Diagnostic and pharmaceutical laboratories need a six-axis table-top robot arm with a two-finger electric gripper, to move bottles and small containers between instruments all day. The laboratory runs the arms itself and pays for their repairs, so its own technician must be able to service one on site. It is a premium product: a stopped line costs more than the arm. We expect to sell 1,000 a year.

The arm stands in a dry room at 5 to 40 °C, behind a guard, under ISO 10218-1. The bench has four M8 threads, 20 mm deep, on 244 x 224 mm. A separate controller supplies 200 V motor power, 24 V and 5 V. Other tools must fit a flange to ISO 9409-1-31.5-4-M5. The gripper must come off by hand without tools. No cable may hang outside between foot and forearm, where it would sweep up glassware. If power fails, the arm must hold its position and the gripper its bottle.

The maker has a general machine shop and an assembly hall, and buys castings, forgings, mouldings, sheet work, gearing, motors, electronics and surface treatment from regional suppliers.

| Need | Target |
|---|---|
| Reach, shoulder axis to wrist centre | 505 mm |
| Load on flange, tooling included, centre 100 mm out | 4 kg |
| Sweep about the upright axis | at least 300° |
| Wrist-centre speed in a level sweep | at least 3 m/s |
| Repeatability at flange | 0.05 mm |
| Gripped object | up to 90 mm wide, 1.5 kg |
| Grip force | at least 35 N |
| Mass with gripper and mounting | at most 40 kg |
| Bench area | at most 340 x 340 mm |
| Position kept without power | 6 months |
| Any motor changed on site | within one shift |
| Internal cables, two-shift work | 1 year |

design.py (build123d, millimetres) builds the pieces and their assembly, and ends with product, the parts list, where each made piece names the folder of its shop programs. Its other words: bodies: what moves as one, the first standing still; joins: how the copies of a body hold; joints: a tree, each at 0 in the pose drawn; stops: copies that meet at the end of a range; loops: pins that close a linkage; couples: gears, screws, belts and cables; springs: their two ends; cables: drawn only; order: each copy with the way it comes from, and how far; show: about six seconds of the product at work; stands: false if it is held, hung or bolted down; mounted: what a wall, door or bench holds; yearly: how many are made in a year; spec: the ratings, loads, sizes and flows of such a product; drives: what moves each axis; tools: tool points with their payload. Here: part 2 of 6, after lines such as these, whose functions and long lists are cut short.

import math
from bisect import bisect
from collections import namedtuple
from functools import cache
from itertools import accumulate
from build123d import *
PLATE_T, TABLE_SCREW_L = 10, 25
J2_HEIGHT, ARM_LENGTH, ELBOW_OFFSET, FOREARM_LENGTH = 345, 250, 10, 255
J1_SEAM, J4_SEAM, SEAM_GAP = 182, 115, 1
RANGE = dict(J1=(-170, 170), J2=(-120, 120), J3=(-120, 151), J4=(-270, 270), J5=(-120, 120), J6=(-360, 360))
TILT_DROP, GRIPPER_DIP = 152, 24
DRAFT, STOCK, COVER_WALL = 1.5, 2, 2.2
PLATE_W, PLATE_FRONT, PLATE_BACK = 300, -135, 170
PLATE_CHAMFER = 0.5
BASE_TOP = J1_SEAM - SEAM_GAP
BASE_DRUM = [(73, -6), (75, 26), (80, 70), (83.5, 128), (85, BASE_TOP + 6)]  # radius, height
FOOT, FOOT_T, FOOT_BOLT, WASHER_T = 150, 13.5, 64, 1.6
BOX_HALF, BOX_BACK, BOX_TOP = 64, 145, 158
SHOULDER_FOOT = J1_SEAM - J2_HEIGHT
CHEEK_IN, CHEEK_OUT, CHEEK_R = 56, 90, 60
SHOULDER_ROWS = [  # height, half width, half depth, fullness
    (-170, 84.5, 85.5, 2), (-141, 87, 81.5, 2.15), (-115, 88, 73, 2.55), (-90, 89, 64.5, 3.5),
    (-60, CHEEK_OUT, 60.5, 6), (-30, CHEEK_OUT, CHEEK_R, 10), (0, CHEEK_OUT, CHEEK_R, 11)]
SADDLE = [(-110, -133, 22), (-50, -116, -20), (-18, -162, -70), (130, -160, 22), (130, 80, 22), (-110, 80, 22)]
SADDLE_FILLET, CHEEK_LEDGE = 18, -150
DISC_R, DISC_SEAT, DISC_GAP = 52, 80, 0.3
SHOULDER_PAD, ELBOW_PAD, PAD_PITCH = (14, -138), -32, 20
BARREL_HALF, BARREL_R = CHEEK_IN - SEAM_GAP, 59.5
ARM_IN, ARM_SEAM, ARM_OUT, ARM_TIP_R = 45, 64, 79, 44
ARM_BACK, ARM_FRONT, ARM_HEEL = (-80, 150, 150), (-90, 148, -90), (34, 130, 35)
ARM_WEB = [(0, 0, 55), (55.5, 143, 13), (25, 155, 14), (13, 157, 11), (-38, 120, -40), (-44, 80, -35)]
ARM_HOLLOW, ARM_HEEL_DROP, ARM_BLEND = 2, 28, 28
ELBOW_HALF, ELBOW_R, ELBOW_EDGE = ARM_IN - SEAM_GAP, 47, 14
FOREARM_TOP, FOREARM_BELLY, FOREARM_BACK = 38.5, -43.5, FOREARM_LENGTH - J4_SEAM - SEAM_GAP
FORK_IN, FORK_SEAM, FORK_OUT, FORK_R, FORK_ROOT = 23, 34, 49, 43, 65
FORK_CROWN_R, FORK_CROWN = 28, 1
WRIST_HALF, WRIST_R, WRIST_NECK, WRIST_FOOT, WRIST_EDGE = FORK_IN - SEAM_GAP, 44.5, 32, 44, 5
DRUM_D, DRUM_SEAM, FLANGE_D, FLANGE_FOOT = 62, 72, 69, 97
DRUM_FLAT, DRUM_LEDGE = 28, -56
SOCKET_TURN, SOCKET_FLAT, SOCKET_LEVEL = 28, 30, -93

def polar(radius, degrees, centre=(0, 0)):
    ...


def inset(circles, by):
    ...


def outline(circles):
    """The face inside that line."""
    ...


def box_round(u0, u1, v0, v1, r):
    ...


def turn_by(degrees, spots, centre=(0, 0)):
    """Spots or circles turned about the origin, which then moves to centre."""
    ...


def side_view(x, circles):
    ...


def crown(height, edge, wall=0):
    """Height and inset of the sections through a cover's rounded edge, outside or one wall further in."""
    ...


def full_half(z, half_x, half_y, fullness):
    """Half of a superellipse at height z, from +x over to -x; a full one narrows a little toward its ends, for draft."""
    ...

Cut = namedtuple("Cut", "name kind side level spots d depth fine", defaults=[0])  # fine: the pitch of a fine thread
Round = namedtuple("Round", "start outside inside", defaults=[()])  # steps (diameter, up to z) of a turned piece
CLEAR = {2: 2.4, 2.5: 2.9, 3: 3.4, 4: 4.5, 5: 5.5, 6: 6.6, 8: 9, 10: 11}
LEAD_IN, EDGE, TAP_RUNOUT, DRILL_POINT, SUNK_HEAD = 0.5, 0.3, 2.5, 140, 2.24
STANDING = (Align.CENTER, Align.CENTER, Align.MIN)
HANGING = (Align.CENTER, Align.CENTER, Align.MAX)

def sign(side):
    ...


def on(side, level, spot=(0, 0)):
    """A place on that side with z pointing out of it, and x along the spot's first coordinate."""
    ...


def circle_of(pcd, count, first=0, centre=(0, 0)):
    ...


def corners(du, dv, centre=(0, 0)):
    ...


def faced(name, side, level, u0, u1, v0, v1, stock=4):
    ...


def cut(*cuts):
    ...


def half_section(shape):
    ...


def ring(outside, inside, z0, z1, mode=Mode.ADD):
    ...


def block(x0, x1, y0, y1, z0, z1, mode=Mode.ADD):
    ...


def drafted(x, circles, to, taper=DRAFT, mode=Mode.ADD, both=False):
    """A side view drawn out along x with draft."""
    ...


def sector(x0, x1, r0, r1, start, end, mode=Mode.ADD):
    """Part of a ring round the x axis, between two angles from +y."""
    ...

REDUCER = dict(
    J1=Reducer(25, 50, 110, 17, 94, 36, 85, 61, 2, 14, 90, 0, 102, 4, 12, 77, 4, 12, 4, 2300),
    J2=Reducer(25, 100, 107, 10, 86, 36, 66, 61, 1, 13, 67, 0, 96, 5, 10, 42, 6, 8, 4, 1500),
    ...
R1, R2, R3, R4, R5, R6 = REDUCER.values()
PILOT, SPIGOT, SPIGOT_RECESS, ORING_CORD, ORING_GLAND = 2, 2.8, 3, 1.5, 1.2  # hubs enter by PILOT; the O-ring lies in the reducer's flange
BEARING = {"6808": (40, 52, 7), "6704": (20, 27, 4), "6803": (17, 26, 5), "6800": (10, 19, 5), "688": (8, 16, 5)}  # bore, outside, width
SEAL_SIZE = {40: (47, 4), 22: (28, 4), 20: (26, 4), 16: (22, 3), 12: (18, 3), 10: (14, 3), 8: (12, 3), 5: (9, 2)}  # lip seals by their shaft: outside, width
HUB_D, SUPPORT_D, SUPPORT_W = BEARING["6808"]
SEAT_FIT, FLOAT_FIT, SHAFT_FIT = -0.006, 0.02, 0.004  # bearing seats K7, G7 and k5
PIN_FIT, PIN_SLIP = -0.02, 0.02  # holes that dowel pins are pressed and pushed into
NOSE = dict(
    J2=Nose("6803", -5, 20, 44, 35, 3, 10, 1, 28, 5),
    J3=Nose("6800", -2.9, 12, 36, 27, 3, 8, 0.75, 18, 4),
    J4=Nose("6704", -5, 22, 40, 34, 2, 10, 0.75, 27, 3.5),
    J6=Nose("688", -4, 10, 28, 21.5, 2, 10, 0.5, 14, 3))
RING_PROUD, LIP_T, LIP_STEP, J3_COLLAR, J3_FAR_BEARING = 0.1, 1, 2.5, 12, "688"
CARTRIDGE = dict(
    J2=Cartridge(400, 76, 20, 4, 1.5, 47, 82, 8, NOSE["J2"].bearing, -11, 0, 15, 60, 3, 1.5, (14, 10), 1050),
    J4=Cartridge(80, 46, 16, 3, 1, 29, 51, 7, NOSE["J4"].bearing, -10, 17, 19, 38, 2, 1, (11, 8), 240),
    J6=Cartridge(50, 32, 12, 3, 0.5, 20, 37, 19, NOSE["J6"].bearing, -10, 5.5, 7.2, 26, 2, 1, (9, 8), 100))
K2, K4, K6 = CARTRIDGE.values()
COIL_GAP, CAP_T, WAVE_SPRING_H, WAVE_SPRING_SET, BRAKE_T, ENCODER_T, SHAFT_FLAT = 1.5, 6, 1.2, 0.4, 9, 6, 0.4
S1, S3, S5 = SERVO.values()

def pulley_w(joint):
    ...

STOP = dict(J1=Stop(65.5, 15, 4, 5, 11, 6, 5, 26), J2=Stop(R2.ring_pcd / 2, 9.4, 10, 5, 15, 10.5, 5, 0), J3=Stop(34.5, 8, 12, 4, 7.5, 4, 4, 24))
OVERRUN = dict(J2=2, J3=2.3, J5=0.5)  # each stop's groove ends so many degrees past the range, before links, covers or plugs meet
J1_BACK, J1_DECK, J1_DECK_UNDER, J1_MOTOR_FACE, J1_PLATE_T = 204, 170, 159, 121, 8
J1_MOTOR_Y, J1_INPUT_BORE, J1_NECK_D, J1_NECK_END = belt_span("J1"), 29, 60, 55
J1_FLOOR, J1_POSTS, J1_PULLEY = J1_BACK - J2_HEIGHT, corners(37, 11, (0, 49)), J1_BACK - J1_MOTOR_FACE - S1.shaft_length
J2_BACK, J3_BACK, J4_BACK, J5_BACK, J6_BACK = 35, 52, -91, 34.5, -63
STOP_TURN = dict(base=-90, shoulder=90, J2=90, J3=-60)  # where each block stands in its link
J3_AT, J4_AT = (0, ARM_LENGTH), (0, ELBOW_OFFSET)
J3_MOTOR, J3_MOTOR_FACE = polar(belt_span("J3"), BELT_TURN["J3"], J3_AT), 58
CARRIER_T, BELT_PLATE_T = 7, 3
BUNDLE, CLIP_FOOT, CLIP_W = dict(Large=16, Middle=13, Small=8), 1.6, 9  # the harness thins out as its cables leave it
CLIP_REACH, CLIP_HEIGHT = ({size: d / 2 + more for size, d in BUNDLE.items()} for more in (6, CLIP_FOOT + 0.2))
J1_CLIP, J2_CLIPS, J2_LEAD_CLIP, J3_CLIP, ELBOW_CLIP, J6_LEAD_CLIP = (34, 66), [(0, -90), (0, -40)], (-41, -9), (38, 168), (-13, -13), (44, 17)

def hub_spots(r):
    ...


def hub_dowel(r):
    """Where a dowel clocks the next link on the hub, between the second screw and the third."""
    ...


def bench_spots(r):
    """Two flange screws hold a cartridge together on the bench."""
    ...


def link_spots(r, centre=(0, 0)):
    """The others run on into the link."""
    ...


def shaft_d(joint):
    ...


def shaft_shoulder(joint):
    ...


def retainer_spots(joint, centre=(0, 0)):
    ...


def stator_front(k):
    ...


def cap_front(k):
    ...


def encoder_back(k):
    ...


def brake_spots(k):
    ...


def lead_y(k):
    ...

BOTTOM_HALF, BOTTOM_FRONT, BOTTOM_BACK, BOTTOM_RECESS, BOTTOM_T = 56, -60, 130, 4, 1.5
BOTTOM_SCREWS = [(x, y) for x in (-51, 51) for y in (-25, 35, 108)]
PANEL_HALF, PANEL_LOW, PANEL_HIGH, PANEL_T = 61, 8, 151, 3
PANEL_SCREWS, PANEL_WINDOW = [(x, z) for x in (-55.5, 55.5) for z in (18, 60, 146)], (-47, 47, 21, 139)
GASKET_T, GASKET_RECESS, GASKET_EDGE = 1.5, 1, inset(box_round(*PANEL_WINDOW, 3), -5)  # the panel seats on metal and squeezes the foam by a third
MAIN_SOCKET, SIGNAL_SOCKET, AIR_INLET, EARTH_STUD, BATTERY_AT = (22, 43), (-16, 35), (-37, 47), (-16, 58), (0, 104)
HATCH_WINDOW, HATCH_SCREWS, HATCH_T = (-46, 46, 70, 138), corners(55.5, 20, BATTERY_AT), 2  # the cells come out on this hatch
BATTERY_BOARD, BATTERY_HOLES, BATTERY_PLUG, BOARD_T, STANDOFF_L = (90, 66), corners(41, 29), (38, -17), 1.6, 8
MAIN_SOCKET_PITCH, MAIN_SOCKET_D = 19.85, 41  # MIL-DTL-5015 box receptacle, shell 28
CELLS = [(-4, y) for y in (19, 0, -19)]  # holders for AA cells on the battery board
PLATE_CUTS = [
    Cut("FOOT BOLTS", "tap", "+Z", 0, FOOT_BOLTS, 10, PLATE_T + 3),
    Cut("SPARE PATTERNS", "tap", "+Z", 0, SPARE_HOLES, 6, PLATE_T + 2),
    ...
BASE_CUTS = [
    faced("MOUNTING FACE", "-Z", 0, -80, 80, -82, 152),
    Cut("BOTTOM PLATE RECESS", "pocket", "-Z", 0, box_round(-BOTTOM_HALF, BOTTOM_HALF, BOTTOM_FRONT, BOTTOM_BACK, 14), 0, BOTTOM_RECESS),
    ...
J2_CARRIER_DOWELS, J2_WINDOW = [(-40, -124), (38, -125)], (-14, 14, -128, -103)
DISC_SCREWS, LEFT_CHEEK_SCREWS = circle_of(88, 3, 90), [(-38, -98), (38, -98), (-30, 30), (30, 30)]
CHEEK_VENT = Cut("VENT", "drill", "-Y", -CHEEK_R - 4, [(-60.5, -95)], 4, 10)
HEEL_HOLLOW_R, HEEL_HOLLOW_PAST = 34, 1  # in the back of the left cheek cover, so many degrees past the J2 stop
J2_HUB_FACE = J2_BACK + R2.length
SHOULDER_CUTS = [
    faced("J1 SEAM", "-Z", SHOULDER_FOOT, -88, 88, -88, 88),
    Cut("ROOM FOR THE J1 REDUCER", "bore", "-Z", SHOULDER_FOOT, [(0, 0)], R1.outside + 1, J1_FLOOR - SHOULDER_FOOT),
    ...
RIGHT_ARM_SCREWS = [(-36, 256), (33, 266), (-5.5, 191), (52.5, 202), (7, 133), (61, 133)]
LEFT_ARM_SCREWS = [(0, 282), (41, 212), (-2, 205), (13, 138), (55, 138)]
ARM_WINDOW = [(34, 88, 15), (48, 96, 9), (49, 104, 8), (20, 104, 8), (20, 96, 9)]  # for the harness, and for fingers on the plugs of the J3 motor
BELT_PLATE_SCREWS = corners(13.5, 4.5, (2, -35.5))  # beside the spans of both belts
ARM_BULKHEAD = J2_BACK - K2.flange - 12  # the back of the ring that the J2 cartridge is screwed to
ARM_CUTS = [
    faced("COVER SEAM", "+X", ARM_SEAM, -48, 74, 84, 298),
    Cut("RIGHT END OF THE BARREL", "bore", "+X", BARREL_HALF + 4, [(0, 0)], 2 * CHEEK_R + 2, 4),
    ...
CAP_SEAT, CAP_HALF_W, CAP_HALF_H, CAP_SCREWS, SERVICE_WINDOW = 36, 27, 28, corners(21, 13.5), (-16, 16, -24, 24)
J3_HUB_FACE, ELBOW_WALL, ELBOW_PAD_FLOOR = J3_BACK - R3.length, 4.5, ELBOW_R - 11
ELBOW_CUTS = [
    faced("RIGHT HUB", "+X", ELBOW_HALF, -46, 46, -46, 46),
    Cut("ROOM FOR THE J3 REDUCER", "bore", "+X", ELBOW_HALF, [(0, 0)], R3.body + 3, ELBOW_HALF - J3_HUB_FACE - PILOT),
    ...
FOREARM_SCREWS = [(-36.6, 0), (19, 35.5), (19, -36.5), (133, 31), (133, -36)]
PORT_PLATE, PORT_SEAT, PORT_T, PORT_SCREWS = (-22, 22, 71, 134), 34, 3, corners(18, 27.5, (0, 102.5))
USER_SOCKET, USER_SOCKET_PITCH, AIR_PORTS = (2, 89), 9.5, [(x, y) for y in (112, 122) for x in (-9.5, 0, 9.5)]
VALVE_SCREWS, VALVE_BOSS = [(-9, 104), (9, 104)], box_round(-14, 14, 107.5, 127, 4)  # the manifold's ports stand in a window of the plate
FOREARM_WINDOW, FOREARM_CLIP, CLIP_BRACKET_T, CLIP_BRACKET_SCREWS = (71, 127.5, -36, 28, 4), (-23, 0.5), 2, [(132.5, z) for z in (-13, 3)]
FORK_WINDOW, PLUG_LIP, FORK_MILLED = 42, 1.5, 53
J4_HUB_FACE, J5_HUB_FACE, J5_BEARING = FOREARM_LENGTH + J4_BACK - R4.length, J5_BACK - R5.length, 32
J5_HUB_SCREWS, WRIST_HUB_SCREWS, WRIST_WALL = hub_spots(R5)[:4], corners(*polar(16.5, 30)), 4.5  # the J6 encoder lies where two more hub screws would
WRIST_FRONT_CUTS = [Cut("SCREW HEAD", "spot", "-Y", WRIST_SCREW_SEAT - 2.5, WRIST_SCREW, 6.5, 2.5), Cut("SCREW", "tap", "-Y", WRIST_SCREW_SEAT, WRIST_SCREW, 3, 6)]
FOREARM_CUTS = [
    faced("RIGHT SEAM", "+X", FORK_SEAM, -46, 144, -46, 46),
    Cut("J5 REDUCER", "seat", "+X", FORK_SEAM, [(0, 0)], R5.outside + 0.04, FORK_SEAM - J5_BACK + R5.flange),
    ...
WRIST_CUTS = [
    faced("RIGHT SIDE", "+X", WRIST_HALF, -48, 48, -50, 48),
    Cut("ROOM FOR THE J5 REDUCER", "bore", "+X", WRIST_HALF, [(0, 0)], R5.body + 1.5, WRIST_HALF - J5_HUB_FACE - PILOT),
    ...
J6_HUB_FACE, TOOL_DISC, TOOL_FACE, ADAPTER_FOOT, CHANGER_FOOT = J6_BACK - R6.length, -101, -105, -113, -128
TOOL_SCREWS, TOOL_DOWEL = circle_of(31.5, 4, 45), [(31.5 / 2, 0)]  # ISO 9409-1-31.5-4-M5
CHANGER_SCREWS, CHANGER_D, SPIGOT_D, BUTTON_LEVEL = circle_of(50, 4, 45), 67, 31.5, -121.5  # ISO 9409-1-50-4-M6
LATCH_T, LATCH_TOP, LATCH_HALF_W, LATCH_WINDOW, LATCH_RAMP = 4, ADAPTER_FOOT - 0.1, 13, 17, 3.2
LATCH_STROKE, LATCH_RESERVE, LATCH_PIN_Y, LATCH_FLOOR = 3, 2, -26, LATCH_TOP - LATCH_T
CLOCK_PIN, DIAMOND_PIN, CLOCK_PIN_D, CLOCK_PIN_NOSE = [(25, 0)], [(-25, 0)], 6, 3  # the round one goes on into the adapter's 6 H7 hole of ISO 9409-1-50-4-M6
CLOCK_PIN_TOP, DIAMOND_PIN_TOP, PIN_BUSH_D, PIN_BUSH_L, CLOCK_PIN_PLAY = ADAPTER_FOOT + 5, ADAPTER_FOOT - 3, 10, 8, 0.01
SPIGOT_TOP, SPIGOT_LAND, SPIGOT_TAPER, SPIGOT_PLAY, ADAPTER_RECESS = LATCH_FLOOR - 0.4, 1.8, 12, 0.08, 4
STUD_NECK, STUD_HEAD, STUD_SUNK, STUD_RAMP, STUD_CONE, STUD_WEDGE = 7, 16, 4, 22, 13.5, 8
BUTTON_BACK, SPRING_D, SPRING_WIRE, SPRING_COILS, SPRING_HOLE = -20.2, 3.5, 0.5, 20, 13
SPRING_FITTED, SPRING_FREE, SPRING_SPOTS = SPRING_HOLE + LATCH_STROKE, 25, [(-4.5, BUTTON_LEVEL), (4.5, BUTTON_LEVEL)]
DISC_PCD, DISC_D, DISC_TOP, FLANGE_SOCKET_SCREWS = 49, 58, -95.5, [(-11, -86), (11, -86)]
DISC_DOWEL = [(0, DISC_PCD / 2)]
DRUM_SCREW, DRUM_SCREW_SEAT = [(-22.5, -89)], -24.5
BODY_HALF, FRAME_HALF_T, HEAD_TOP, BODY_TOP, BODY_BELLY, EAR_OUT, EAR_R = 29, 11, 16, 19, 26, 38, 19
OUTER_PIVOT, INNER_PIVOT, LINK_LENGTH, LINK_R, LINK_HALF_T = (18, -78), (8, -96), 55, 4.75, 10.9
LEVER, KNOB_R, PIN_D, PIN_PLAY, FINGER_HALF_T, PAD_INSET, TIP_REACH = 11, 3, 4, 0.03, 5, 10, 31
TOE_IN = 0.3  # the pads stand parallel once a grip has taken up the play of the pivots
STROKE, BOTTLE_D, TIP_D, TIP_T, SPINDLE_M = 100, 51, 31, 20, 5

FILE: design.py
GRIP_BOARD, GRIP_BOARD_AT, GRIP_BOARD_SEAT, GRIP_BOARD_HOLES = (48, 36), (0, -40), FRAME_HALF_T + 0.5, [(21, 0), (-21, 0)]
GRIP_PLUGS = dict(tool=(14, 11.5), spare=(14, 2.2), lamp=(14, -4.4), right=(14, -12), motor=(-14, 11.5), hall=(-14, 0), left=(-14, -12))  # under the board
GRIP_BRIDGE, THERMAL_PAD, BOARD_ROOM_H = (-2.5, 8.5), (15, 15, 4.5), 6  # a soft pad over the motor bridge leads its heat into the upper shell
GRIP_MOTOR_D, GRIP_MOTOR_L, SPINDLE_L, THRUST_BEARING, THRUST_COLLAR = 22, 62, 28, (12, SPINDLE_M + 0.2, 4), (-8, -6)
GRIP_SOCKETS, GRIP_LAMP = [(-39, -16.5), (-51.5, -16.5)], (-56, -1)
M8_SOCKET_PITCH = 1  # M8 x 1 of IEC 61076-2-104 round connectors


def swing(opening):
    """The links' angle from straight ahead at that opening of the pads."""
    return math.degrees(math.asin((opening / 2 + PAD_INSET + TIP_REACH * math.sin(math.radians(TOE_IN)) - INNER_PIVOT[0]) / LINK_LENGTH))


MID_SWING = (swing(0) + swing(STROKE)) / 2
LEVER_TURN = 270 - MID_SWING


def nut_y(opening):
    return OUTER_PIVOT[1] - LEVER * math.sin(math.radians(swing(opening) - MID_SWING))


# ---------------------------------------------------------------- castings: a skin with stock, less a cored room, less the cuts
@cache
def base_skin():
    with BuildPart() as skin:
        drafted(0, box_round(20, BOX_BACK + 20, -25, BOX_TOP + 1, 10), BOX_HALF, both=True)  # connector box
        fillet([e for e in skin.edges() if abs(e.center().X) > BOX_HALF - 0.1], 6)
        with BuildPart() as foot:
            with BuildSketch(Plane.YZ):
                Rectangle(FOOT + 3, 2 * (FOOT_T + 3.6))
            extrude(amount=FOOT / 2, both=True, taper=DRAFT)
            fillet([e for e in foot.edges() if abs(e.center().X) > FOOT / 2 - 1 and abs(e.center().Z) < 1], 8)
        for way in (1, -1):  # flutes over the rear bolts
            with BuildSketch(Plane.XY.offset(FOOT_T + 3.5)):
                with Locations((way * (FOOT_BOLT + 4), FOOT_BOLT)):
                    Circle(16)
            extrude(amount=BASE_TOP, mode=Mode.SUBTRACT)
        with BuildSketch(Plane.YZ):  # drum
            with BuildLine():
                Spline(*BASE_DRUM)
                Polyline(BASE_DRUM[-1], (0, BASE_DRUM[-1][1]), (0, BASE_DRUM[0][1]), BASE_DRUM[0])
            make_face()
        revolve(axis=Axis.Z)
        drafted(0, box_round(-100, BOX_BACK + 3.5, -3.8, BASE_TOP + 3.8, 3), 90, both=True, mode=Mode.INTERSECT)
    return skin.solid()


@cache
def base_room():
    wall, floor, roof = 7, FOOT_T + 1, J1_DECK_UNDER - 1.5
    with BuildPart() as room:
        with BuildSketch(Plane.YZ):
            Polygon((0, floor), (67, floor), *((r - wall, z) for r, z in BASE_DRUM[2:4]), (77.5, roof), (0, roof), align=None)
        revolve(axis=Axis.Z)
        fillet(room.edges().group_by(Axis.Z)[0], 4)
        block(-45, 45, 30, 100, floor, BOX_TOP - 8)
        extrude(Plane.XZ.offset(-88) * outline(box_round(wall - BOX_HALF, BOX_HALF - wall, floor, BOX_TOP - 8, 6)), amount=88 + 10 - BOX_BACK)
        extrude(Plane.XZ.offset(-120) * outline(box_round(*PANEL_WINDOW, 3)), amount=-40)
        extrude(Plane.XY.offset(-15) * outline(box_round(-46, 46, -48, 120, 14)), amount=floor + 16)
        ring(63, 0, roof - 1, J1_DECK + 3)
        ring(154, 0, J1_DECK + 1.5, BASE_TOP + 15)
    return room.solid()


def make_base():
    with BuildPart() as base:
        add(base_skin())
        add(base_room(), mode=Mode.SUBTRACT)
        cut(*BASE_CUTS)
    return base.part


@cache
def shoulder_form(wall=0):
    """The shoulder before the gap between its cheeks is cut."""
    rows = [(z, a - wall, b - wall, n) for z, a, b, n in SHOULDER_ROWS]
    z, a, b, n = rows[-1]
    with BuildPart() as form:
        loft([Face(Wire([full_half(z, a, b, n), full_half(z, a, -b, n)])) for z, a, b, n in rows])
        revolve(Face(Wire([full_half(z, a, b, n), Edge.make_line((-a, 0, z), (a, 0, z))])), Axis.X, 180)
    return form.solid()


def saddle(x, wall=0):
    with BuildPart() as gap:
        extrude(side_view(x + wall, inset(SADDLE, -wall)), amount=-2 * CHEEK_OUT, dir=(1, 0, 0))
        fillet(gap.faces().sort_by(Axis.X)[-1].edges(), SADDLE_FILLET + wall)
    return gap.solid()


@cache
def shoulder_gap():
    """The room that the lower arm swings in, with the pocket for the J2 reducer and the groove for its stop."""
    with BuildPart() as gap:
        add(saddle(ARM_SEAM + 2))  # behind, the cheek falls back from the arm's flank
        split(bisect_by=Plane(Rot(RANGE["J2"][0], 0, 0) * Plane((CHEEK_IN, 0, CHEEK_R), z_dir=(-3.4, 0, 1)).location))
        add(saddle(CHEEK_IN))
        add(saddle(CHEEK_IN + 4).mirror(Plane.YZ), mode=Mode.INTERSECT)  # the saddle blends up into the left cheek too
        with BuildSketch(Plane.YZ.offset(CHEEK_IN - STOCK)):  # stock on the face that the barrel runs past
            Circle(CHEEK_R - 1.5)
        extrude(amount=STOCK + 1, mode=Mode.SUBTRACT)
        with BuildSketch(Plane.YZ.offset(CHEEK_IN - 3)):
            Circle(R2.body / 2 + 2)
        extrude(amount=J2_HUB_FACE - PILOT - CHEEK_IN + 3)
        s = STOP["J2"]
        ends = (STOP_TURN["J2"] + limit + way * (s.nose + OVERRUN["J2"]) for limit, way in zip(RANGE["J2"], (-1, 1)))
        sector(CHEEK_IN - 3, J2_BACK + R2.flange + s.foot + s.height + 1.5, s.r - 6.5, s.r + 6.5, *ends)
    return gap.solid()


@cache
def shoulder_skin():
    y, z = SHOULDER_PAD
    with BuildPart() as skin:
        add(shoulder_form())
        drafted(0, box_round(-100, 100, SHOULDER_FOOT - 3.8, 100, 4), 95, both=True, mode=Mode.INTERSECT)
        drafted(-95, box_round(-100, 100, CHEEK_LEDGE + 1, 100, 4), -CHEEK_IN - STOCK, mode=Mode.SUBTRACT)  # the left cheek is a cover
        drafted(78, [(y - 10, z, 11), (y + 10, z, 11)], CHEEK_OUT + 1.5, taper=8)
        with BuildSketch(Plane.YZ.offset(DISC_SEAT + STOCK)):
            Circle(DISC_R - 3)
        extrude(amount=10, taper=-5, mode=Mode.SUBTRACT)
    return skin.solid()


@cache
def shoulder_room():
    wall = 6
    with BuildPart() as room:
        add(shoulder_form(wall))
        block(12 - CHEEK_IN, 95, -95, 60, SHOULDER_FOOT + 9, -CHEEK_R, Mode.INTERSECT)
        add(saddle(ARM_SEAM + 2, wall), mode=Mode.SUBTRACT)
        ring(R1.outside + 13, 0, -170, J1_FLOOR + 11, Mode.SUBTRACT)
        ring(R1.outside - 4, 0, SHOULDER_FOOT - 15, J1_FLOOR - STOCK)
        ring(22, 0, J1_FLOOR - 5, J1_FLOOR + 14)
        extrude(side_view(-30, box_round(*J2_WINDOW, 6)), amount=-45)
    return room.solid()


def make_shoulder():
    with BuildPart() as shoulder:
        add(shoulder_skin())
        add(shoulder_gap(), mode=Mode.SUBTRACT)
        add(shoulder_room(), mode=Mode.SUBTRACT)
        cut(*SHOULDER_CUTS)
    return shoulder.part


def arm_side(drop=0):
    """Cheeks and covers of the lower arm from the side; toward the barrel their heel drops."""
    y, z, r = ARM_HEEL
    return [(y - drop / 14, z - drop, r - drop / 14), ARM_BACK, (*J3_AT, ARM_TIP_R), ARM_FRONT]


def arm_web(wall=0):
    """The body of the lower arm between its cheeks, hollow in front."""
    def section(x, less, hollow):
        return side_view(x, inset([*ARM_WEB[:3], *((y + hollow, z, r) for y, z, r in ARM_WEB[3:5]), ARM_WEB[5]], less + wall))
    with BuildPart() as web:
        loft([section(wall - ARM_IN - STOCK * (not wall), 1.8, ARM_HOLLOW), section(ARM_IN, 0, 0), section(BARREL_HALF - 2 - wall, 1, 0)], ruled=True)
    return web.solid()


def barrel_blend(x, barrel_r, less):
    """A section of the blend from the hollow of the web into the barrel."""
    y, z, hollow = ARM_WEB[-1]
    apart, out, aside = math.hypot(y, z), barrel_r + ARM_BLEND - 0.1, less - hollow - ARM_BLEND + 0.1
    centre = Vector(polar(out, math.degrees(math.atan2(z, y) - math.acos((apart ** 2 + out ** 2 - aside ** 2) / (2 * apart * out)))))
    with BuildSketch(Plane.YZ.offset(x), mode=Mode.PRIVATE) as section:
        Polygon((0, 0), centre + (centre - Vector(y, z)).normalized() * (ARM_BLEND + 4), centre, align=None)
        with Locations(centre):
            Circle(ARM_BLEND, mode=Mode.SUBTRACT)
    return section.sketch.face()


@cache
def arm_skin():
    end = BARREL_HALF + STOCK
    with BuildPart() as skin:
        with BuildSketch(Plane.XZ):  # barrel
            Polygon((-end, 0), (-end, 2 - BARREL_R), (ARM_IN, -BARREL_R), (end, 0.3 - BARREL_R), (end, 0), align=None)
        revolve(axis=Axis.X)
        add(arm_web())
        loft([barrel_blend(x, BARREL_R - taper, less) for x, taper, less in ((-ARM_IN - STOCK, 1.8, 1.8), (ARM_IN, 0, 0), (BARREL_HALF - 2, 0.2, 1))], ruled=True)
        cheek = ((ARM_IN, 62, 0), (BARREL_HALF - 0.5, 39, 0.4), (ARM_SEAM - 0.5, 0.5, 1.2), (ARM_SEAM + STOCK, 0, 1.3))  # x, heel's drop, draft
        loft([side_view(x, inset(arm_side(drop), less)) for x, drop, less in cheek], ruled=True)
        with BuildSketch(Plane(on("-X", ARM_IN, J3_AT))):  # stock on the face that the elbow runs past
            Circle(ARM_TIP_R - 1)
        extrude(amount=STOCK, taper=10)
        drafted(ARM_SEAM + 3, [(10, 188, 7), (42, 188, 7), (34, 208, 8), (2, 202, 6)], ARM_IN + 7, taper=8, mode=Mode.SUBTRACT)
    return skin.solid()


@cache
def arm_room():
    back, front = ARM_BULKHEAD, J2_BACK - K2.flange + STOCK
    with BuildPart() as room:
        add(arm_web(5))
        block(-60, -36, -20, 80, 109, 180, Mode.SUBTRACT)  # pad for the carrier's screws
        with BuildSketch(Plane.YZ.offset(back)):
            Circle(BARREL_R)
        extrude(amount=50, mode=Mode.SUBTRACT)
        with BuildSketch(Plane.XZ):
            Polygon((-70, 0), (-70, -23.5), (-ARM_IN, -23.5), (-ARM_IN, -52), (back, -52), (back, -43), (front, -43), (front, -51.5), (72, -51.5), (72, 0), align=None)
        revolve(axis=Axis.X)
        extrude(side_view(-30, ARM_WINDOW), amount=-30)
    return room.solid()


def make_lower_arm():
    with BuildPart() as arm:
        add(arm_skin())
        add(arm_room(), mode=Mode.SUBTRACT)
        cut(*ARM_CUTS)
    return arm.part


def elbow_form(wall=0):
    front, r = -J4_SEAM - 10, 17
    view = [(0, 0, ELBOW_R), (front, ELBOW_OFFSET + FOREARM_TOP - r, r), (front, ELBOW_OFFSET + FOREARM_BELLY + r, r), (-24, -4, 44)]
    with BuildPart() as form:
        drafted(0, inset(view, wall), ELBOW_HALF - 1 - wall, both=True)
        fillet([e for e in form.edges() if abs(e.center().X) > ELBOW_HALF - 1.5 - wall], ELBOW_EDGE - wall)
    return form.solid()


@cache
def elbow_skin():
    with BuildPart() as skin:
        add(elbow_form())
        with BuildSketch(Plane.YZ):  # hubs that meet the cheeks of the lower arm
            Circle(ARM_TIP_R - 1)
        extrude(amount=ELBOW_HALF + STOCK, both=True, taper=DRAFT)
        drafted(0, box_round(-J4_SEAM - 3, 70, -70, 70, 4), 50, both=True, mode=Mode.INTERSECT)
        with BuildSketch(Plane.YZ.offset(J3_HUB_FACE + 3.5)):
            Circle(R3.body / 2 - 2)
        extrude(amount=22, taper=-3, mode=Mode.SUBTRACT)
    return skin.solid()


@cache
def elbow_room():
    bulkhead = J4_BACK + K4.flange + 12
    with BuildPart() as room:
        add(elbow_form(ELBOW_WALL))
        block(-50, 50, bulkhead, CAP_SEAT - ELBOW_WALL, -60, 60, Mode.INTERSECT)
        block(-50, SERVICE_WINDOW[0] + 1, CAP_SEAT - 8, CAP_SEAT, -60, 60, Mode.SUBTRACT)  # pad for the cap's screws
        with Locations(on("+X", J3_HUB_FACE - 8.5)):
            Cone(30, 36, 8, align=STANDING, mode=Mode.SUBTRACT)
        for x, radius, amount in ((J3_HUB_FACE - 0.5, 36, 32), (ELBOW_HALF - 9, 44, 20), (11.5 - ELBOW_HALF, 45, -20)):  # bosses of the J3 hubs
            with BuildSketch(Plane.YZ.offset(x)):
                Circle(radius)
            extrude(amount=amount, mode=Mode.SUBTRACT)
        block(-16, 16, ELBOW_PAD - 6, ELBOW_PAD + 6, ELBOW_PAD_FLOOR, 60, Mode.SUBTRACT)
        with BuildSketch(Plane.XY.offset(ELBOW_OFFSET)):
            Polygon((0, -J4_SEAM - 16), (31, -J4_SEAM - 16), (31, bulkhead - 14), (24, bulkhead - 14), (24, bulkhead + 2), (0, bulkhead + 2), align=None)
        revolve(axis=Axis((0, 0, ELBOW_OFFSET), (0, 1, 0)))
        with BuildSketch(Plane.YZ.offset(-20)):
            Circle(23.5)
        extrude(amount=-40)
    return room.solid()


def make_elbow():
    with BuildPart() as elbow:
        add(elbow_skin())
        add(elbow_room(), mode=Mode.SUBTRACT)
        cut(*ELBOW_CUTS)
    return elbow.part


def forearm_side(less=0, back=FOREARM_BACK, corner=3):
    return [(0, 0, FORK_R - less), (back - corner, FOREARM_BELLY + less + corner, corner), (back - corner, FOREARM_TOP - less - corner, corner)]


@cache
def forearm_skin():
    with BuildPart() as skin:
        drafted(0, forearm_side(back=FOREARM_BACK + 3, corner=2), FORK_SEAM + STOCK, both=True)
    return skin.solid()


@cache
def forearm_room():
    with BuildPart() as room:
        block(STOCK - FORK_IN, FORK_IN - STOCK, -55, FORK_ROOT, -55, 55)  # the gap of the fork, with stock where the wrist runs
        block(-FORK_IN, FORK_IN, FORK_MILLED - 2, FORK_ROOT, -55, 55)
        with BuildPart():  # coves that let the drum swing up
            extrude(Plane.XZ * outline(box_round(-DRUM_D / 2 - 0.8, DRUM_D / 2 + 0.8, 25, 55, 11)), amount=-FORK_ROOT)
            Cylinder(WRIST_FOOT - 0.6, 80, rotation=(0, 90, 0), mode=Mode.SUBTRACT)
        with Locations(Rot(RANGE["J5"][1] + 90, 0, 0) * Pos(0, 0, WRIST_FOOT - 0.6)):  # and down
            Cylinder(DRUM_D / 2 + 0.8, 22, align=STANDING)
        with BuildSketch(Plane.XZ):
            with Locations((0, 0.7 - WRIST_FOOT)):
                Rectangle(DRUM_D + 1.4, 8, align=(Align.CENTER, Align.MAX))
        revolve(axis=Axis.X, revolution_arc=RANGE["J5"][1] - 90)
        extrude(side_view(0, box_round(FORK_ROOT + 5, J4_HUB_FACE - 9.5, FOREARM_BELLY + 5.5, PORT_SEAT - 6, 3)), amount=26, both=True)
        extrude(side_view(0, box_round(*FOREARM_WINDOW)), amount=-50)  # left window
        with BuildSketch(Plane.XZ.offset(-FORK_ROOT + 1)):  # window for the driver
            Circle(FORK_WINDOW / 2 - STOCK)
        extrude(amount=-8)
        with BuildSketch(Plane.YZ):
            Circle(24)
        extrude(amount=50, both=True)
    return room.solid()


def make_forearm():
    with BuildPart() as forearm:
        add(forearm_skin())
        add(forearm_room(), mode=Mode.SUBTRACT)
        cut(*FOREARM_CUTS)
    return forearm.part


@cache
def wrist_skin():
    low, r = -WRIST_FOOT - 6, WRIST_EDGE + 2
    with BuildPart() as skin:
        drafted(0, [(0, 0, WRIST_R), (-WRIST_NECK - 14, -40, -14), (r - WRIST_NECK, low, r), (WRIST_NECK - r, low, r), (WRIST_NECK + 14, -40, -14)], WRIST_HALF + 1.5, both=True)
        fillet([e for e in skin.edges() if abs(e.center().X) > WRIST_HALF], WRIST_EDGE)
        drafted(0, box_round(-60, 60, -WRIST_FOOT - 3, 60, 4), 30, both=True, mode=Mode.INTERSECT)
    return skin.solid()


@cache
def wrist_room():
    with BuildPart() as room:
        with BuildSketch(Plane.YZ):
            Circle(WRIST_R - 5)
        extrude(amount=14.2, both=True)
        fillet(room.edges().filter_by(GeomType.CIRCLE), 3)
        block(-20, 20, -50, 50, -50, 13 - WRIST_FOOT, Mode.SUBTRACT)
        with BuildSketch(Plane.YZ.offset(J5_HUB_FACE - WRIST_WALL - 1.5)):  # boss of the J5 hub
            Circle(R5.body / 2 + 5)
        extrude(amount=10, mode=Mode.SUBTRACT)
        ring(K6.can - 4, 0, -WRIST_FOOT - 16, -27.5)
        ring(K6.brake + 3, 0, -WRIST_FOOT, -6.5)
        with BuildSketch(Plane.YZ):
            Circle(12)
        extrude(amount=-36)
    return room.solid()


def make_wrist():
    with BuildPart() as wrist:
        add(wrist_skin())
        add(wrist_room(), mode=Mode.SUBTRACT)
        cut(*WRIST_CUTS, *WRIST_FRONT_CUTS)
    return wrist.part


# ---------------------------------------------------------------- moulded covers, without gaskets: this is the standard arm for dry rooms
def cover_form(views, wall):
    """A cover's body through sections (x, circles) from its rim outward; the room inside it reaches past the rim."""
    if wall:
        views = [(views[0][0] - math.copysign(0.5, views[0][0]), views[0][1]), *views[1:]]
    with BuildPart() as form:
        loft([side_view(x, circles) for x, circles in views])
    return form.solid()


def disc_form(wall=0):
    r, rim, top = DISC_R - wall, DISC_SEAT - 0.5 * bool(wall), CHEEK_OUT - wall
    with BuildPart() as form:
        with BuildSketch() as section:
            with BuildLine():
                Polyline((top + 0.3, 0), (rim, 0), (rim, r), (top - 0.9, r - 0.2))
                Bezier((top + 0.3, 0), (top + 0.3, r / 2), (top - 0.9, r - 0.2))
            make_face()
            fillet(section.vertices().sort_by_distance((top, r, 0))[0], 0.8)
        revolve(axis=Axis.X)
    return form.solid()


def left_cheek_form(wall=0):
    heel, = turn_by(RANGE["J2"][0] - OVERRUN["J2"] - HEEL_HOLLOW_PAST, [ARM_HEEL[:2]])
    with BuildPart() as form:
        add(shoulder_form(wall))
        drafted(0.5 * bool(wall) - CHEEK_IN, box_round(-100, 100, CHEEK_LEDGE + 0.2 + wall, 100, 4), -95, taper=1, mode=Mode.INTERSECT)
        if wall:  # the inside corner between floor and flank
            fillet(form.faces().sort_by(Axis.Z)[0].edges().filter_by(GeomType.LINE, reverse=True), wall / 2)
        with BuildSketch(Plane(on("-X", SEAM_GAP - CHEEK_IN, heel))):  # behind, a hollow clears the heel of the arm's cover when J2 lies on its stop
            Circle(HEEL_HOLLOW_R + wall)
        extrude(amount=CHEEK_OUT - CHEEK_IN, taper=-DRAFT, mode=Mode.SUBTRACT)
    return form.solid()


def right_arm_form(wall=0):
    return cover_form([(ARM_SEAM + h, inset(arm_side(), 1.2 + less)) for h, less in crown(ARM_OUT - ARM_SEAM, 15, wall)], wall)


def left_arm_form(wall=0):
    """Deeper than the right cover, it tapers down toward the barrel."""
    steps = [(ARM_IN + h, wall + h / 9, ARM_HEEL_DROP * math.cos(math.radians(min(7.5 * (h + 0.8 * wall + 0.5), 90))) ** 2) for h in (0, 1.5, 3, 5, 7, 8.5, 10, 11.5, 13, 15)]
    steps += [(ARM_SEAM - 1 + h, 1.9 + less, 0) for h, less in crown(ARM_OUT - ARM_SEAM, 15, wall)]
    return cover_form([(-x, inset(arm_side(drop), less)) for x, less, drop in steps], wall)


def right_forearm_form(wall=0):
    views = [(FORK_SEAM + h, forearm_side(0.9 + less, FOREARM_BACK - wall - 0.05 * h, 4 - wall)) for h, less in crown(FORK_OUT - FORK_SEAM, 13, wall)]
    with BuildPart() as form:
        add(cover_form(views, wall))
        split(bisect_by=Plane((FORK_OUT - wall, FOREARM_BACK - 30, 0), z_dir=(-1, -0.18, 0)))  # facet down to the elbow's width
        with Locations(on("+X", FORK_OUT - wall)):  # round crown over the wrist
            Cone(FORK_CROWN_R, FORK_CROWN_R - 5, FORK_CROWN, align=STANDING)
    return form.solid()


def left_forearm_form(wall=0):
    return right_forearm_form(wall).mirror(Plane.YZ)


def elbow_cap_form(wall=0):
    with BuildPart() as form:
        with BuildSketch(Plane.XZ.offset(0.5 * bool(wall) - CAP_SEAT)):
            RectangleRounded(2 * (CAP_HALF_W - wall - 0.2), 2 * (CAP_HALF_H - wall - 0.2), 5.5 - wall)
        extrude(amount=-14, taper=DRAFT)
        Cylinder(ELBOW_R - wall, 60, rotation=(0, 90, 0), mode=Mode.INTERSECT)
    return form.solid()


# rim: the level of the parting; foot: where the bosses bear; seat: where the screw heads do
Cover = namedtuple("Cover", "form side rim foot seat spots")
COVER = {
    "Right cheek cover": Cover(disc_form, "+X", DISC_SEAT, DISC_SEAT, DISC_SEAT + 4.5, DISC_SCREWS),
    "Left cheek cover": Cover(left_cheek_form, "-X", -CHEEK_IN, -CHEEK_IN - CARRIER_T, -CHEEK_IN - CARRIER_T - 4.3, LEFT_CHEEK_SCREWS),
    "Right arm cover": Cover(right_arm_form, "+X", ARM_SEAM, ARM_SEAM, ARM_SEAM + 4.5, RIGHT_ARM_SCREWS),
    "Left arm cover": Cover(left_arm_form, "-X", -ARM_IN, -ARM_IN - CARRIER_T, -ARM_IN - CARRIER_T - 4.3, LEFT_ARM_SCREWS),
    "Right forearm cover": Cover(right_forearm_form, "+X", FORK_SEAM, FORK_SEAM, FORK_SEAM + 4.8, FOREARM_SCREWS),
    "Left forearm cover": Cover(left_forearm_form, "-X", -FORK_SEAM, -FORK_SEAM, -FORK_SEAM - 4.8, FOREARM_SCREWS),
    "Elbow cap": Cover(elbow_cap_form, "+Y", CAP_SEAT, CAP_SEAT, CAP_SEAT + 3, CAP_SCREWS)}
WELL_R, BOSS_R, WELL_DEPTH = 3.1, 4.6, 40


def cover_outside(c):
    with BuildPart() as outside:
        add(c.form())
        with Locations(*(on(c.side, c.seat, s) for s in c.spots)):  # wells for the recessed screws
            Cone(WELL_R, WELL_R + 0.7, WELL_DEPTH, align=STANDING, mode=Mode.SUBTRACT)
            Cone(CLEAR[3] / 2 - 0.05, CLEAR[3] / 2 + 0.05, abs(c.seat - c.foot), align=HANGING, mode=Mode.SUBTRACT)
    return outside.solid()


def cover_inside(c):
    with BuildPart() as inside:
        add(c.form(COVER_WALL))
        with Locations(*(on(c.side, c.foot, s) for s in c.spots)):
            Cone(BOSS_R, BOSS_R + 0.9, WELL_DEPTH, align=STANDING, mode=Mode.SUBTRACT)
    return inside.solids().sort_by(SortBy.VOLUME)[-1]


def cover_shell(name, *cuts):
    with BuildPart() as cover:
        add(cover_outside(COVER[name]))
        add(cover_inside(COVER[name]), mode=Mode.SUBTRACT)
        if cuts:
            cut(*cuts)
    return cover.part


def make_right_cheek_cover():
    return cover_shell("Right cheek cover")


def make_left_cheek_cover():
    return cover_shell("Left cheek cover", CHEEK_VENT)


def make_right_arm_cover():
    return cover_shell("Right arm cover")


def make_left_arm_cover():
    return cover_shell("Left arm cover")


def make_right_forearm_cover():
    return cover_shell("Right forearm cover")


def make_left_forearm_cover():
    return cover_shell("Left forearm cover")


def make_elbow_cap():
    return cover_shell("Elbow cap")


# ---------------------------------------------------------------- sheet and plate
Flat = namedtuple("Flat", "thickness edge holes windows cuts", defaults=[(), (), ()])  # holes: (diameter, spots)

MAIN_SOCKET_SCREWS = corners(MAIN_SOCKET_PITCH, MAIN_SOCKET_PITCH, MAIN_SOCKET)
USER_SOCKET_SCREWS, SIGNAL_SOCKET_SCREWS = (corners(USER_SOCKET_PITCH, USER_SOCKET_PITCH, at) for at in (USER_SOCKET, SIGNAL_SOCKET))
STANDOFFS = [(BATTERY_AT[0] + x, BATTERY_AT[1] + y) for x, y in BATTERY_HOLES]
STANDOFF_D = 4.2
STANDOFF_HOLE = STANDOFF_D + 2 * PIN_FIT
PANEL_EDGE = box_round(-PANEL_HALF, PANEL_HALF, PANEL_LOW, PANEL_HIGH, 5)
MOUNTING_PLATE = Flat(PLATE_T, box_round(-PLATE_W / 2, PLATE_W / 2, PLATE_FRONT, PLATE_BACK, 3), cuts=[c._replace(level=PLATE_T) for c in PLATE_CUTS])
J1_CLIP_POST = (J1_CLIP[0] - CLIP_REACH["Large"], J1_CLIP[1])
BOTTOM_PLATE = Flat(BOTTOM_T, inset(box_round(-BOTTOM_HALF, BOTTOM_HALF, BOTTOM_FRONT, BOTTOM_BACK, 14), 0.4), [(CLEAR[4], BOTTOM_SCREWS)], cuts=[
    Cut("STANDOFF", "ream", "+Z", BOTTOM_T, [J1_CLIP_POST], STANDOFF_HOLE, 3)])
CONNECTOR_PANEL = Flat(PANEL_T, PANEL_EDGE, [(CLEAR[4], PANEL_SCREWS + HATCH_SCREWS), (MAIN_SOCKET_D + 0.5, [MAIN_SOCKET]), (18.4, [SIGNAL_SOCKET]), (10.4, [AIR_INLET])], [box_round(*HATCH_WINDOW, 2)], [
    Cut("SOCKET AND EARTH SCREWS", "tap", "+Z", PANEL_T, [*MAIN_SOCKET_SCREWS, EARTH_STUD], 3, 5), Cut("SIGNAL SOCKET SCREWS", "tap", "+Z", PANEL_T, SIGNAL_SOCKET_SCREWS, 2, 4)])
BATTERY_HATCH = Flat(HATCH_T, box_round(-PANEL_HALF, PANEL_HALF, HATCH_WINDOW[2] - 2.5, HATCH_WINDOW[3] + 2.5, 3), [(CLEAR[4], HATCH_SCREWS)], cuts=[
    Cut("STANDOFFS", "ream", "+Z", HATCH_T, STANDOFFS, STANDOFF_HOLE, 3)])
PANEL_GASKET = Flat(GASKET_T, inset(GASKET_EDGE, 0.3), windows=[box_round(*PANEL_WINDOW, 3)])
BELT_PLATE = Flat(BELT_PLATE_T, box_round(-21.5, 21.5, -46.5, 21, 5), [(S3.pilot + 0.3, [(0, 0)]), (CLEAR[3], circle_of(S3.pcd, 4, 45))],
                  [[(x, y - 1, CLEAR[3] / 2), (x, y + 1, CLEAR[3] / 2)] for x, y in BELT_PLATE_SCREWS])  # its slots tension the belt
USER_PLATE = Flat(PORT_T, inset(box_round(*PORT_PLATE, 4.2), 0.25), [(18.4, [USER_SOCKET])], [inset(VALVE_BOSS, -0.25)], [
    Cut("PLATE AND VALVE SCREWS", "drill", "+Z", PORT_T, PORT_SCREWS + VALVE_SCREWS, CLEAR[3], 4), Cut("SOCKET SCREWS", "tap", "+Z", PORT_T, USER_SOCKET_SCREWS, 2, 4)])


def flat_piece(f):
    with BuildPart() as piece:
        with BuildSketch():
            add(outline(f.edge))
            for d, spots in f.holes:
                with Locations(*spots):
                    Circle(d / 2, mode=Mode.SUBTRACT)
            for window in f.windows:
                add(outline(window), mode=Mode.SUBTRACT)
        extrude(amount=f.thickness)
        if f.cuts:
            cut(*f.cuts)
    return piece.part


def make_mounting_plate():
    with BuildPart() as plate:
        add(flat_piece(MOUNTING_PLATE))
        chamfer(plate.faces().sort_by(Axis.Z)[-1].outer_wire().edges(), PLATE_CHAMFER)
    return plate.part


def make_bottom_plate():
    return flat_piece(BOTTOM_PLATE)


def make_connector_panel():
    return flat_piece(CONNECTOR_PANEL)


def make_battery_hatch():
    return flat_piece(BATTERY_HATCH)


def make_panel_gasket():
    return flat_piece(PANEL_GASKET)


def make_belt_motor_plate():
    return flat_piece(BELT_PLATE)


def make_port_plate():
    return flat_piece(USER_PLATE)


# An angle on the forearm's left face holds the harness clip behind J4: x = 0 at the root of its foot, the leg toward +z
CLIP_BRACKET_FOOT, CLIP_BRACKET_LEG, CLIP_BRACKET_SIDES = 8, FORK_SEAM + FOREARM_CLIP[0] + CLIP_W / 2 - CLIP_BRACKET_T, (-18, 8)
CLIP_BRACKET_HOLES = [(y - FOREARM_WINDOW[1], z) for y, z in CLIP_BRACKET_SCREWS]
CLIP_BRACKET_THREAD = Cut("CLIP SCREW", "tap", "-X", -2 * CLIP_BRACKET_T, [(FOREARM_CLIP[1] - CLIP_REACH["Middle"], CLIP_BRACKET_T + FORK_SEAM + FOREARM_CLIP[0])], 3, 4.5)


def make_clip_bracket():
    t, (near, far) = CLIP_BRACKET_T, CLIP_BRACKET_SIDES
    with BuildPart() as bracket:
        with BuildSketch(Plane.XZ.offset(-far)) as section:
            Polygon((-2 * t, 0), (CLIP_BRACKET_FOOT, 0), (CLIP_BRACKET_FOOT, t), (-t, t), (-t, 2 * t + CLIP_BRACKET_LEG), (-2 * t, 2 * t + CLIP_BRACKET_LEG), align=None)
            fillet(section.vertices().sort_by_distance((-2 * t, 0, 0))[0], 2 * t)
            fillet(section.vertices().sort_by_distance((-t, t, 0))[0], t)
        extrude(amount=far - near)
        cut(Cut("", "spot", "+Z", t, CLIP_BRACKET_HOLES, CLEAR[3], t), CLIP_BRACKET_THREAD)
    return bracket.part


def bare_board(size, *holes):
    with BuildPart() as board:
        with BuildSketch():
            Rectangle(*size)
            for d, spots in holes:
                with Locations(*spots):
                    Circle(d / 2, mode=Mode.SUBTRACT)
        extrude(amount=BOARD_T)
    return board.part


def make_battery_board():
    return bare_board(BATTERY_BOARD, (3.2, BATTERY_HOLES), (2.6, [s for cell in CELLS for s in corners(23.25, 6, cell)[1::2]]))


def make_gripper_board():
    return bare_board(GRIP_BOARD, (2.7, GRIP_BOARD_HOLES))


# ---------------------------------------------------------------- turned pieces
def turned(shape, *cuts):
    with BuildPart() as piece:
        revolve(half_section(shape), Axis.Z)
        if cuts:
            cut(*cuts)
    return piece.part


def flat_on(d, z0, z1):
    """A driving flat on the +x side of a shaft."""
    return Cut("DRIVING FLAT", "pocket", "+X", d / 2 + 0.2, box_round(-9, 9, z0, z1, 3.2), 0, SHAFT_FLAT + 0.2)


def housing_of(joint):
    r, k, n = REDUCER[joint], CARTRIDGE[joint], NOSE[joint]
    seat, recess = BEARING[k.bearing][1], n.front - RING_PROUD
    outside, flats = [(k.can, -k.flange), (r.outside, 0)], []
    inside = [(k.stator + 1, cap_front(k)), (k.stator + 0.04, stator_front(k)), (k.stator - 2 * k.ledge, k.floor), (seat - LIP_STEP, shaft_shoulder(joint)),
              (seat + SEAT_FIT, recess), (n.retainer + 0.03, -SPIGOT_RECESS), (r.pilot + 0.02, 0)]
    if joint == "J6":  # the black drum, whose skirt hides the reducer
        skirt = DRUM_SEAM + J6_BACK - 0.5
        outside[1] = (DRUM_D, skirt)
        inside.append((r.outside + 0.4, skirt))
        flats = [Cut("FLAT", "pocket", side, sign(side) * (DRUM_D / 2 + 0.2), box_round(-20, 20, -k.flange - 6, J6_BACK - DRUM_LEDGE, 5.5), 0, DRUM_D / 2 + 0.2 - DRUM_FLAT) for side in ("+X", "-X")]
    return (Round(cap_front(k) - CAP_T, outside, inside), Cut("LINK SCREWS", "drill", "+Z", 0, link_spots(r), CLEAR[r.ring_m], k.flange + 0.5),
            Cut("BENCH SCREWS", "tap", "+Z", 0, bench_spots(r), r.ring_m, 10), Cut("RETAINER SCREWS", "tap", "+Z", recess, retainer_spots(joint), n.screw, recess - k.floor + 1), *flats)


CAP_SCREW_SUNK = 0.2


def cap_screw_holes(joint):  # two countersunk screws hold the end cap in the can
    k = CARTRIDGE[joint]
    return [Cut("CAP SCREW", kind, side, sign(side) * k.can / 2, [(0, cap_front(k) - CAP_T / 2)], d, 3)
            for side in ("+X", "-X") for kind, d in (("drill", CLEAR[2]), ("sink", 4.5 + 2 * CAP_SCREW_SUNK))]


def cap_screw_threads(joint):
    return [Cut("CAP SCREW", "tap", side, sign(side) * (CARTRIDGE[joint].stator + 1) / 2, [(0, CAP_T / 2)], 2, 4) for side in ("+X", "-X")]


def end_cap_of(joint):  # it slides into the housing
    k = CARTRIDGE[joint]
    _, seat, width = BEARING[k.bearing]
    boss = CAP_T + WAVE_SPRING_H
    return (Round(0, [(k.stator + 0.97, CAP_T), (seat + 2, boss)], [(seat - 4, CAP_T - width), (seat + FLOAT_FIT, boss)]),
            Cut("BRAKE SCREWS", "tap", "-Z", 0, brake_spots(k), k.screw, CAP_T + 1), Cut("STATOR LEADS", "drill", "-Z", 0, [(0, lead_y(k))], 2.8 * k.lead, CAP_T + 0.5))


def nose_thread(joint):
    """Diameter, pitch and ends of the thread for the shaft nut."""
    n, cam_end = NOSE[joint], REDUCER[joint].cam_end
    return shaft_d(joint), n.pitch, cam_end - 0.5, cam_end + n.nut_t - 0.1


def nose_steps(joint):
    d, pitch, start, end = nose_thread(joint)
    return [(d + SHAFT_FIT, start - 2 * pitch), (d, end)]


def flats_round(name, side, level, across, depth, count):
    return [Cut(name, "pocket", side, level, turn_by(360 * k / count, box_round(across / 2, across / 2 + 10, -11, 11, 4.2)), 0, depth) for k in range(count)]


def rotor_shaft_of(joint):  # hollow only where cables pass
    k, d = CARTRIDGE[joint], shaft_d(joint)
    start, end = encoder_back(k) + 1.5, nose_thread(joint)[3]
    steps = [(d + SHAFT_FIT, cap_front(k) + WAVE_SPRING_H), (d + 2, stator_front(k)), (d + 4, k.floor - 1), (d + 2, shaft_shoulder(joint)), *nose_steps(joint)]
    return (Round(start, steps, [(k.bore, end)] if k.bore else []), flat_on(d, 0.5, end + 4),
            *flats_round("SQUARE FOR THE BRAKE", "-Z", start, k.square, cap_front(k) - CAP_T - start, 4))


def retainer_of(joint):  # in a cartridge it also holds the lip seal
    n = NOSE[joint]
    lip = BEARING[n.bearing][1] - LIP_STEP
    inside = [(lip, n.front + LIP_T), (SEAL_SIZE[n.sleeve][0], 0)] if joint in CARTRIDGE else [(lip, 0)]
    return (Round(n.front, [(n.retainer, 0)], inside), Cut("SCREWS", "drill", "+Z", 0, retainer_spots(joint), CLEAR[n.screw], 0.5 - n.front),
            Cut("SCREWS", "sink", "+Z", 0, retainer_spots(joint), SUNK_HEAD * n.screw, 0))


def sleeve_of(joint):  # it sets the wave generator's depth; in a cartridge the lip seal runs on it
    n, end = NOSE[joint], REDUCER[joint].cam_start
    return Round(n.front, [(n.sleeve, end)], [(shaft_d(joint) + 0.03, end)])


def seal_nut_of(joint):
    """The nut of a hollow shaft holds the inner lip seal, which runs on the cable tube."""
    n, (seat, width) = NOSE[joint], SEAL_SIZE[REDUCER[joint].bore]
    length = n.nut_t + width
    return Round(0, [(n.nut, length)], [(shaft_d(joint), n.nut_t), (seat, length)]), *flats_round("SPANNER FLAT", "-Z", 0, n.nut - 3, n.nut_t - 0.5, 2)


J3_SHAFT_END, J3_SHAFT_TIP = J3_BACK - J3_MOTOR_FACE - S3.shaft_length, R3.length - WAVE_SPRING_H
J3_FAR_SEAT = J3_SHAFT_TIP - BEARING[J3_FAR_BEARING][2]
J3_INPUT_SHAFT = (Round(J3_SHAFT_END, [(S3.shaft - 0.02, J3_SHAFT_END + pulley_w("J3")), (J3_COLLAR, shaft_shoulder("J3")), *nose_steps("J3"),
                                       (8.8, J3_FAR_SEAT), (BEARING[J3_FAR_BEARING][0] + SHAFT_FIT, J3_SHAFT_TIP)]),
                  flat_on(S3.shaft, J3_SHAFT_END - 1, J3_SHAFT_END + pulley_w("J3") - 1), flat_on(shaft_d("J3"), 0.5, nose_thread("J3")[3] + 4))
J1_SLEEVE_END = J1_PULLEY + pulley_w("J1") + 3
J1_SLEEVE = Round(-SPIGOT_RECESS - 2, [(35.8, -SPIGOT), (J1_INPUT_BORE - 1.5, J1_SLEEVE_END)], [(23, J1_SLEEVE_END)])
WRIST_HUB_LENGTH = FORK_SEAM - WRIST_HALF + 1.5
WRIST_HUB = (Round(0, [(HUB_D + SHAFT_FIT, WRIST_HUB_LENGTH - 2), (HUB_D + 3, WRIST_HUB_LENGTH)], [(24, WRIST_HUB_LENGTH)]),
             Cut("SCREWS", "drill", "+Z", WRIST_HUB_LENGTH, WRIST_HUB_SCREWS, CLEAR[3], WRIST_HUB_LENGTH + 0.5))
FLANGE_DRUM = (
    Round(-FLANGE_FOOT, [(FLANGE_D, -DRUM_SEAM)], [(DISC_D + 0.04, DISC_TOP), (14, J6_HUB_FACE), (R6.hub + 0.04, J6_HUB_FACE + PILOT), (R6.outside + 1.5, -DRUM_SEAM)]),
    Cut("HUB SCREW HEADS", "spot", "-Z", DISC_TOP, hub_spots(R6), 6, 4), Cut("HUB SCREWS", "drill", "-Z", DISC_TOP + 4, hub_spots(R6), CLEAR[3], 5),
    Cut("HUB DOWEL", "ream", "-Z", DISC_TOP, hub_dowel(R6), R6.dowel + PIN_SLIP, 9), Cut("DISC DOWEL", "ream", "-Z", DISC_TOP, DISC_DOWEL, 3 + PIN_FIT, 4),
    Cut("DISC SCREWS", "tap", "-Z", DISC_TOP, circle_of(DISC_PCD, 4, 45), 3, 7),
    Cut("CABLE CHANNEL", "pocket", "-Z", -FLANGE_FOOT, [(0, -38, 2.8), (0, -5, 2.8)], 0, 7),
    faced("SOCKET FLAT", "-Y", -SOCKET_FLAT, -20, 20, -FLANGE_FOOT - 2, 2 - DRUM_SEAM, 5), Cut("SOCKET SCREWS", "tap", "-Y", -SOCKET_FLAT, FLANGE_SOCKET_SCREWS, 3, 7),
    Cut("SCREW SEAT", "spot", "-Y", -SOCKET_FLAT, DRUM_SCREW, 6.5, SOCKET_FLAT + DRUM_SCREW_SEAT), Cut("SCREW", "tap", "-Y", DRUM_SCREW_SEAT, DRUM_SCREW, 3, 6))
TOOL_FLANGE = (  # ISO 9409-1-31.5-4-M5: pilot 40 h8, recess 20 H7, dowel 5 H7
    Round(TOOL_FACE, [(39.98, TOOL_DISC), (DISC_D, DISC_TOP)], [(20, TOOL_FACE + 6), (10, DISC_TOP)]),
    Cut("TOOL SCREWS", "tap", "-Z", TOOL_FACE, TOOL_SCREWS, 5, 11.5), Cut("DOWEL", "ream", "-Z", TOOL_FACE, TOOL_DOWEL, 5.01, 7),
    Cut("SCREW HEADS", "spot", "-Z", TOOL_DISC, circle_of(DISC_PCD, 4, 45 + SOCKET_TURN), 6, 3.2), Cut("DISC DOWEL", "ream", "-Z", TOOL_DISC, turn_by(SOCKET_TURN, DISC_DOWEL), 3 + PIN_SLIP, 6),
    Cut("SCREWS", "drill", "-Z", TOOL_DISC + 3.2, circle_of(DISC_PCD, 4, 45 + SOCKET_TURN), CLEAR[3], 3))
TOOL_ADAPTER = (  # from ISO 9409-1-31.5-4-M5 to ISO 9409-1-50-4-M6
    Round(ADAPTER_FOOT, [(62.96, TOOL_DISC - 0.3)], [(SPIGOT_D + 0.01, ADAPTER_FOOT + ADAPTER_RECESS), (16, TOOL_FACE), (40.02, TOOL_DISC - 0.3)]),
    Cut("SCREW HEADS", "spot", "-Z", ADAPTER_FOOT, TOOL_SCREWS, 9.5, 5), Cut("SCREWS", "drill", "+Z", TOOL_FACE, TOOL_SCREWS, CLEAR[5], 8.5),
    Cut("DOWEL", "ream", "+Z", TOOL_FACE, TOOL_DOWEL, 5 + PIN_FIT, 8.5), Cut("CHANGER SCREWS", "tap", "-Z", ADAPTER_FOOT, CHANGER_SCREWS, 6, 14),
    Cut("CLOCKING PIN", "ream", "-Z", ADAPTER_FOOT, CLOCK_PIN, CLOCK_PIN_D + CLOCK_PIN_PLAY, 6))
BUTTON_HOLE = [(*spot, 3.3) for spot in SPRING_SPOTS]


def latch_edge(back=0, ahead=0):
    x = LATCH_HALF_W - 3
    return [(0, LATCH_PIN_Y - ahead, 3), (x, -18 - ahead, 3), (x, 20 + back, 3), (-x, 20 + back, 3), (-x, -18 - ahead, 3)]


CHANGER_RING = (
    Round(CHANGER_FOOT, [(CHANGER_D, ADAPTER_FOOT + 1.5)], [(SPIGOT_D, ADAPTER_FOOT), (63, ADAPTER_FOOT + 1.5)]),
    Cut("SCREW HEADS", "spot", "-Z", CHANGER_FOOT, CHANGER_SCREWS, 11, 8), Cut("SCREWS", "drill", "-Z", CHANGER_FOOT + 8, CHANGER_SCREWS, CLEAR[6], 7.5),
    Cut("CLOCKING PIN", "ream", "-Z", CHANGER_FOOT, CLOCK_PIN, CLOCK_PIN_D + CLOCK_PIN_PLAY, ADAPTER_FOOT - CHANGER_FOOT + 0.5),
    Cut("DIAMOND PIN", "ream", "-Z", CHANGER_FOOT, DIAMOND_PIN, CLOCK_PIN_D + PIN_FIT, DIAMOND_PIN_TOP - CHANGER_FOOT),
    Cut("WAY FOR THE LATCH", "pocket", "+Z", ADAPTER_FOOT, inset(latch_edge(LATCH_STROKE + 0.5, LATCH_RESERVE), -0.05), 0, ADAPTER_FOOT - LATCH_FLOOR),
    Cut("SLOT FOR ITS PIN", "pocket", "+Z", LATCH_FLOOR, [(0, LATCH_PIN_Y + y, 2) for y in (-LATCH_RESERVE, LATCH_STROKE)], 0, 2),
    Cut("SET SCREW", "tap", "+X", CHANGER_D / 2, [(0, BUTTON_LEVEL)], 6, 8.4),
    Cut("WAY FOR THE BUTTON", "pocket", "-Y", -CHANGER_D / 2, BUTTON_HOLE, 0, CHANGER_D / 2 + BUTTON_BACK + LATCH_STROKE))


def ramp_at(radius):
    """A point of the latch's ramp, from the middle of its window."""
    return radius, LATCH_TOP + (radius - LATCH_WINDOW / 2 - LATCH_RAMP) * math.tan(math.radians(STUD_WEDGE))


LATCH_RAMP_LINE = [ramp_at(LATCH_WINDOW / 2), ramp_at(LATCH_WINDOW / 2 + LATCH_RAMP)]
STUD_UNDERSIDE = [(d / 2, ramp_at(d / 2 + LATCH_STROKE)[1]) for d in (STUD_NECK, STUD_HEAD)]
STUD_FOOT, STUD_RIM = SPIGOT_TOP - STUD_SUNK, LATCH_TOP + 1
STUD_PROFILE = [(STUD_NECK / 2 - EDGE, STUD_FOOT), (STUD_NECK / 2, STUD_FOOT + EDGE), *STUD_UNDERSIDE, (STUD_HEAD / 2, STUD_RIM),
                polar(STUD_CONE, 90 + STUD_RAMP, (STUD_HEAD / 2, STUD_RIM))]
STUD_THREAD = Cut("THREAD", "tap", "-Z", STUD_FOOT, [(0, 0)], 4, 10)
BRACKET_BALL = math.hypot(EAR_OUT, EAR_R)
BRACKET_ROOF = 14 - TILT_DROP
